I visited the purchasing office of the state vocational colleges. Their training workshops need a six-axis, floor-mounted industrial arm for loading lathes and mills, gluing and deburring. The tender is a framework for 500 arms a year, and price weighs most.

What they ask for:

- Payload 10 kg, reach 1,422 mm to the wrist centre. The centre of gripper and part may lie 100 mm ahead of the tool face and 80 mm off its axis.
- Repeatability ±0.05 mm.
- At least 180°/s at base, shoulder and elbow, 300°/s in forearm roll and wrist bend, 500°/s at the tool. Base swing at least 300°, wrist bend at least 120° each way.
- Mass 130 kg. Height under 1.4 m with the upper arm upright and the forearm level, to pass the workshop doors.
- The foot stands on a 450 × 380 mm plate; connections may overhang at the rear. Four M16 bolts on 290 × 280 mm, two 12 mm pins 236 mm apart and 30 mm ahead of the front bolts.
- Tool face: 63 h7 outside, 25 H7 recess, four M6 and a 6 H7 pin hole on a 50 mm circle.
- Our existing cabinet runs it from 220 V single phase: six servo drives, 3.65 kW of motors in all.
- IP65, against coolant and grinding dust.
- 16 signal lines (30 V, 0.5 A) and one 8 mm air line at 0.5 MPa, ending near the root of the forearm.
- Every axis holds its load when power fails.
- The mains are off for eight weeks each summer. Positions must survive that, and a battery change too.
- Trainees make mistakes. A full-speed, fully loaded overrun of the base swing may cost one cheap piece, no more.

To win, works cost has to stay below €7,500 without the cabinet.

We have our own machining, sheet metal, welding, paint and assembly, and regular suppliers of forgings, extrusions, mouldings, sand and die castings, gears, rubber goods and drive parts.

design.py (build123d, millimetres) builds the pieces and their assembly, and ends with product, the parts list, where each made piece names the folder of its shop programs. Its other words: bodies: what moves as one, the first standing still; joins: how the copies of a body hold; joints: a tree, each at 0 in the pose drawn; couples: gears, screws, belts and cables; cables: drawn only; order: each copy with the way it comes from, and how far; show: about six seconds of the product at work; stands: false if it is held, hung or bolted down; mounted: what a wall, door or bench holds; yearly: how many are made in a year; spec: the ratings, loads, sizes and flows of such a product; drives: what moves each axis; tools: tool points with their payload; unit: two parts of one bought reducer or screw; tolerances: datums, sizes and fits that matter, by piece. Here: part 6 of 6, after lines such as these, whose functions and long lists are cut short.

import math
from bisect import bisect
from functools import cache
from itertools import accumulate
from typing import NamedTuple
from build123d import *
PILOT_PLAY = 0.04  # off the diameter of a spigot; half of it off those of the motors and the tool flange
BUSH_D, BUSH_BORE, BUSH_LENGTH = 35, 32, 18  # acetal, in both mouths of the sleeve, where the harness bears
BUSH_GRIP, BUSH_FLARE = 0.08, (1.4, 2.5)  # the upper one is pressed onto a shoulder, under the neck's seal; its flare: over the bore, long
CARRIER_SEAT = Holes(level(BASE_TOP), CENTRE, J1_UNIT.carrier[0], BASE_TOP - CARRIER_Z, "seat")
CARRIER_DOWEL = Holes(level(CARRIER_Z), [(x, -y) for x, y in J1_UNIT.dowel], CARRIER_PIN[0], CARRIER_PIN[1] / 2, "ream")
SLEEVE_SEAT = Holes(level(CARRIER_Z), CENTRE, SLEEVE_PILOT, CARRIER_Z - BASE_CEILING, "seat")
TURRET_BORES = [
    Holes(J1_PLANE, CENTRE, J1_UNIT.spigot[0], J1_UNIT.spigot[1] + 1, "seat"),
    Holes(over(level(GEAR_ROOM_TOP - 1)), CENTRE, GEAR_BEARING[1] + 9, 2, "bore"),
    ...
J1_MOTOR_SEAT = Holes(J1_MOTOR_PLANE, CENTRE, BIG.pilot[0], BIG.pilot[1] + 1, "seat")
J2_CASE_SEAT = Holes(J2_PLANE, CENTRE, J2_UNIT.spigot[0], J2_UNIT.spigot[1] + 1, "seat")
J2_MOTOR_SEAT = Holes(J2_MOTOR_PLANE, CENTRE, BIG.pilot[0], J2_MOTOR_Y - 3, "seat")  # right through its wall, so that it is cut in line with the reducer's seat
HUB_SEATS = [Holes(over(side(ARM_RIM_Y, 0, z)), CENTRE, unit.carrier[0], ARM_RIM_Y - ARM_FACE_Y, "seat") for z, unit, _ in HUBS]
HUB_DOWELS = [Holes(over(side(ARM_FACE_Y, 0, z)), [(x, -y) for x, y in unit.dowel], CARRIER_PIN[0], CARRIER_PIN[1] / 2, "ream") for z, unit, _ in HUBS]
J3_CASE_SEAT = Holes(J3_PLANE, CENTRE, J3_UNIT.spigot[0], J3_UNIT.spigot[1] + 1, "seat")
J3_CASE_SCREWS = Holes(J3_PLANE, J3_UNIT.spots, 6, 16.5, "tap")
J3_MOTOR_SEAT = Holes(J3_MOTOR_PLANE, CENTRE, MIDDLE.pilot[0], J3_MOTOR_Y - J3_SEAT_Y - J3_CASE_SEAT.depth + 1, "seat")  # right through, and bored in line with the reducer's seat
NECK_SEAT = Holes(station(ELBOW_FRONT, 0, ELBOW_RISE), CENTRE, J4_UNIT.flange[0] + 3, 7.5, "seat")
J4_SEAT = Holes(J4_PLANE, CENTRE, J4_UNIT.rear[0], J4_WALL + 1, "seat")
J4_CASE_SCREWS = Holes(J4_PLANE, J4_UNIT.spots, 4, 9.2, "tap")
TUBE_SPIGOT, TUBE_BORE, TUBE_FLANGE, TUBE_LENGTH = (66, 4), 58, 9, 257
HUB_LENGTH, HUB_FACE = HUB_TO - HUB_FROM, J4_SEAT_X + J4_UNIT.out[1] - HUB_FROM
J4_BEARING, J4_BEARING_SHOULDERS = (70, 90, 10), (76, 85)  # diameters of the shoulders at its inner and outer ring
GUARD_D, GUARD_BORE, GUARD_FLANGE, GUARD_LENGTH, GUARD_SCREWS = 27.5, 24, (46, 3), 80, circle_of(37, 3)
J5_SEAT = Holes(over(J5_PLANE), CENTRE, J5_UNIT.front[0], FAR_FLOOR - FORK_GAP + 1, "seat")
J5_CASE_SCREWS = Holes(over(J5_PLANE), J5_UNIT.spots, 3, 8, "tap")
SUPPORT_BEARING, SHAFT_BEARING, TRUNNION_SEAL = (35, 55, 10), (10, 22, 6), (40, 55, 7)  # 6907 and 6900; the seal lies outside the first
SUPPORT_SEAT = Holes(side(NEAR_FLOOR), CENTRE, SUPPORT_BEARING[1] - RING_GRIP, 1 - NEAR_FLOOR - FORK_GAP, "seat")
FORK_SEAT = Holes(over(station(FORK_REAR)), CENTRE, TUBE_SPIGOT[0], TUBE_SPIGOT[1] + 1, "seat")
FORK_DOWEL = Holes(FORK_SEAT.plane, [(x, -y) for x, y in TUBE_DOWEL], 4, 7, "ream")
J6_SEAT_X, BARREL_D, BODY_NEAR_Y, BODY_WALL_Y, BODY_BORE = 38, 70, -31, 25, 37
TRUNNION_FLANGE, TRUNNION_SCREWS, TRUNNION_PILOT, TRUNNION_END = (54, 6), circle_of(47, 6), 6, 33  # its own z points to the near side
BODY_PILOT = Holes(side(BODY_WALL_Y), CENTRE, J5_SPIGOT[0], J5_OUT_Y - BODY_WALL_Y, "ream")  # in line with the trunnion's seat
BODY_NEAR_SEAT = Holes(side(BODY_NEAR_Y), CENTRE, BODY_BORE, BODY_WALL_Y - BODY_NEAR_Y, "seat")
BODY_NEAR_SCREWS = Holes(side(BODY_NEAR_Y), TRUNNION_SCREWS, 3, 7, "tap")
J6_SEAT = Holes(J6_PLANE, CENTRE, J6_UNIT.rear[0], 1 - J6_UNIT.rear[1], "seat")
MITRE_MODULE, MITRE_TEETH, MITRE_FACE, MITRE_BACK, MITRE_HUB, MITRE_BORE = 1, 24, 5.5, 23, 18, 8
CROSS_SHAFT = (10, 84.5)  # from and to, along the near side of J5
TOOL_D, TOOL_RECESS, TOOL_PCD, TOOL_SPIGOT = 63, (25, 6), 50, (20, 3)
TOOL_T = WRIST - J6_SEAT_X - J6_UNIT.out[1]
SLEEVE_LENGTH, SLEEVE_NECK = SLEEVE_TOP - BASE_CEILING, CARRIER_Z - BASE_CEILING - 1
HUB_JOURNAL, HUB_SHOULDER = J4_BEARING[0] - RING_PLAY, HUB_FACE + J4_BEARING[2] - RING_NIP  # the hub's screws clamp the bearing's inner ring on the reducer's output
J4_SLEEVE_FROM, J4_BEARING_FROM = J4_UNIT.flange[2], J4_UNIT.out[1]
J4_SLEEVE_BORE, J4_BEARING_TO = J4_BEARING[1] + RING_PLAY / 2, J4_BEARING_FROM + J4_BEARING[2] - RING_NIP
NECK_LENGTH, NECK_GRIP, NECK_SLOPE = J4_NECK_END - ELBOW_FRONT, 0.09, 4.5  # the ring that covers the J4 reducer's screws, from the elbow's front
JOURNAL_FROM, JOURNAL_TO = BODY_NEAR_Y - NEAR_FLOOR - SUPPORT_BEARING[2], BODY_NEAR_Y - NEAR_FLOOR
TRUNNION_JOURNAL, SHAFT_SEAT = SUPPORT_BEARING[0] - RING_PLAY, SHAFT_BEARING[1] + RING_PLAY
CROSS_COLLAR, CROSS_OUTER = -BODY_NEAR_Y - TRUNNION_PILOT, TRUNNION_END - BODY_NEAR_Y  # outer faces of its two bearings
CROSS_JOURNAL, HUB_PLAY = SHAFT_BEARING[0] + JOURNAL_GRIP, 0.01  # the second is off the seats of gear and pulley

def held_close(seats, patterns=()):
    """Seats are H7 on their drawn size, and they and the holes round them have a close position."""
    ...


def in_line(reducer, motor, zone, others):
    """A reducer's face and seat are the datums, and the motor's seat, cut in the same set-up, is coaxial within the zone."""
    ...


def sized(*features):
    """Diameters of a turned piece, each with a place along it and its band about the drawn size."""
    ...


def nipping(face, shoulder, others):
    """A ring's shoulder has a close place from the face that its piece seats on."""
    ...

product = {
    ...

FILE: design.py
    "tolerances": {
        "Base": held_close([CARRIER_SEAT, SLEEVE_SEAT], [CARRIER_DOWEL]),
        "Turret": in_line(J2_CASE_SEAT, J2_MOTOR_SEAT, 0.045, held_close([*[holes for holes in TURRET_BORES if holes.kind == "seat"], J1_MOTOR_SEAT])),  # too wide for the boring head, which would hold 0.03
        "Upper arm": held_close(HUB_SEATS, HUB_DOWELS),
        "Elbow housing": in_line(J3_CASE_SEAT, J3_MOTOR_SEAT, 0.03, held_close([J4_SEAT, NECK_SEAT], [J3_CASE_SCREWS, J4_CASE_SCREWS])),
        "Wrist fork": held_close([J5_SEAT, SUPPORT_SEAT, FORK_SEAT], [J5_CASE_SCREWS, FORK_DOWEL]),
        "Wrist body": held_close([BODY_PILOT, BODY_NEAR_SEAT, J6_SEAT], [BODY_NEAR_SCREWS]),
        "J1 cable sleeve": sized((BUSH_D, SLEEVE_LENGTH - BUSH_LENGTH / 2, "H8")),
        "Sleeve bush": sized((BUSH_D + BUSH_GRIP, BUSH_LENGTH / 2, "js8")),
        "J4 hub": nipping([GUARD_D / 2 + 3, 0, HUB_FACE], [J4_BEARING_SHOULDERS[0] / 2 - 1, 0, HUB_SHOULDER],
                          sized((HUB_JOURNAL, HUB_FACE + J4_BEARING[2] / 2, "js6"), (TUBE_SPIGOT[0], HUB_LENGTH - 2, "H7"))),
        "J4 bearing sleeve": sized((J4_SLEEVE_BORE, J4_BEARING_FROM, "JS6")),
        "J4 neck ring": sized((NECK_SEAT.d + NECK_GRIP, -3, "h7")),
        "J5 trunnion": sized((BODY_BORE - PILOT_PLAY, -3, "js7"), (TRUNNION_JOURNAL, JOURNAL_FROM + 5, "js6"), (SHAFT_SEAT, 3 - TRUNNION_PILOT, "JS6"), (SHAFT_SEAT, TRUNNION_END - 3, "JS6")),
        "J6 cross shaft": sized((CROSS_JOURNAL, CROSS_COLLAR + 3, "h6"), (MITRE_BORE - HUB_PLAY, CROSS_SHAFT[0] + 1, "js6"), (SHAFT_BEARING[0] - HUB_PLAY, CROSS_SHAFT[1] - 1, "js6")),
        "Tool flange": sized((TOOL_D, TOOL_T / 2, "h7"), (TOOL_RECESS[0], TOOL_T - 3, "H7"), (TOOL_SPIGOT[0] - PILOT_PLAY / 2, -1, "js6")),
    },
    "stands": False,
    "mounted": ["Base-1"],
    "spec": {"grams": 130000, "watts": 3650, "ip": 65, "mates": [["Tool flange-1", "PCD 50"]]},
}
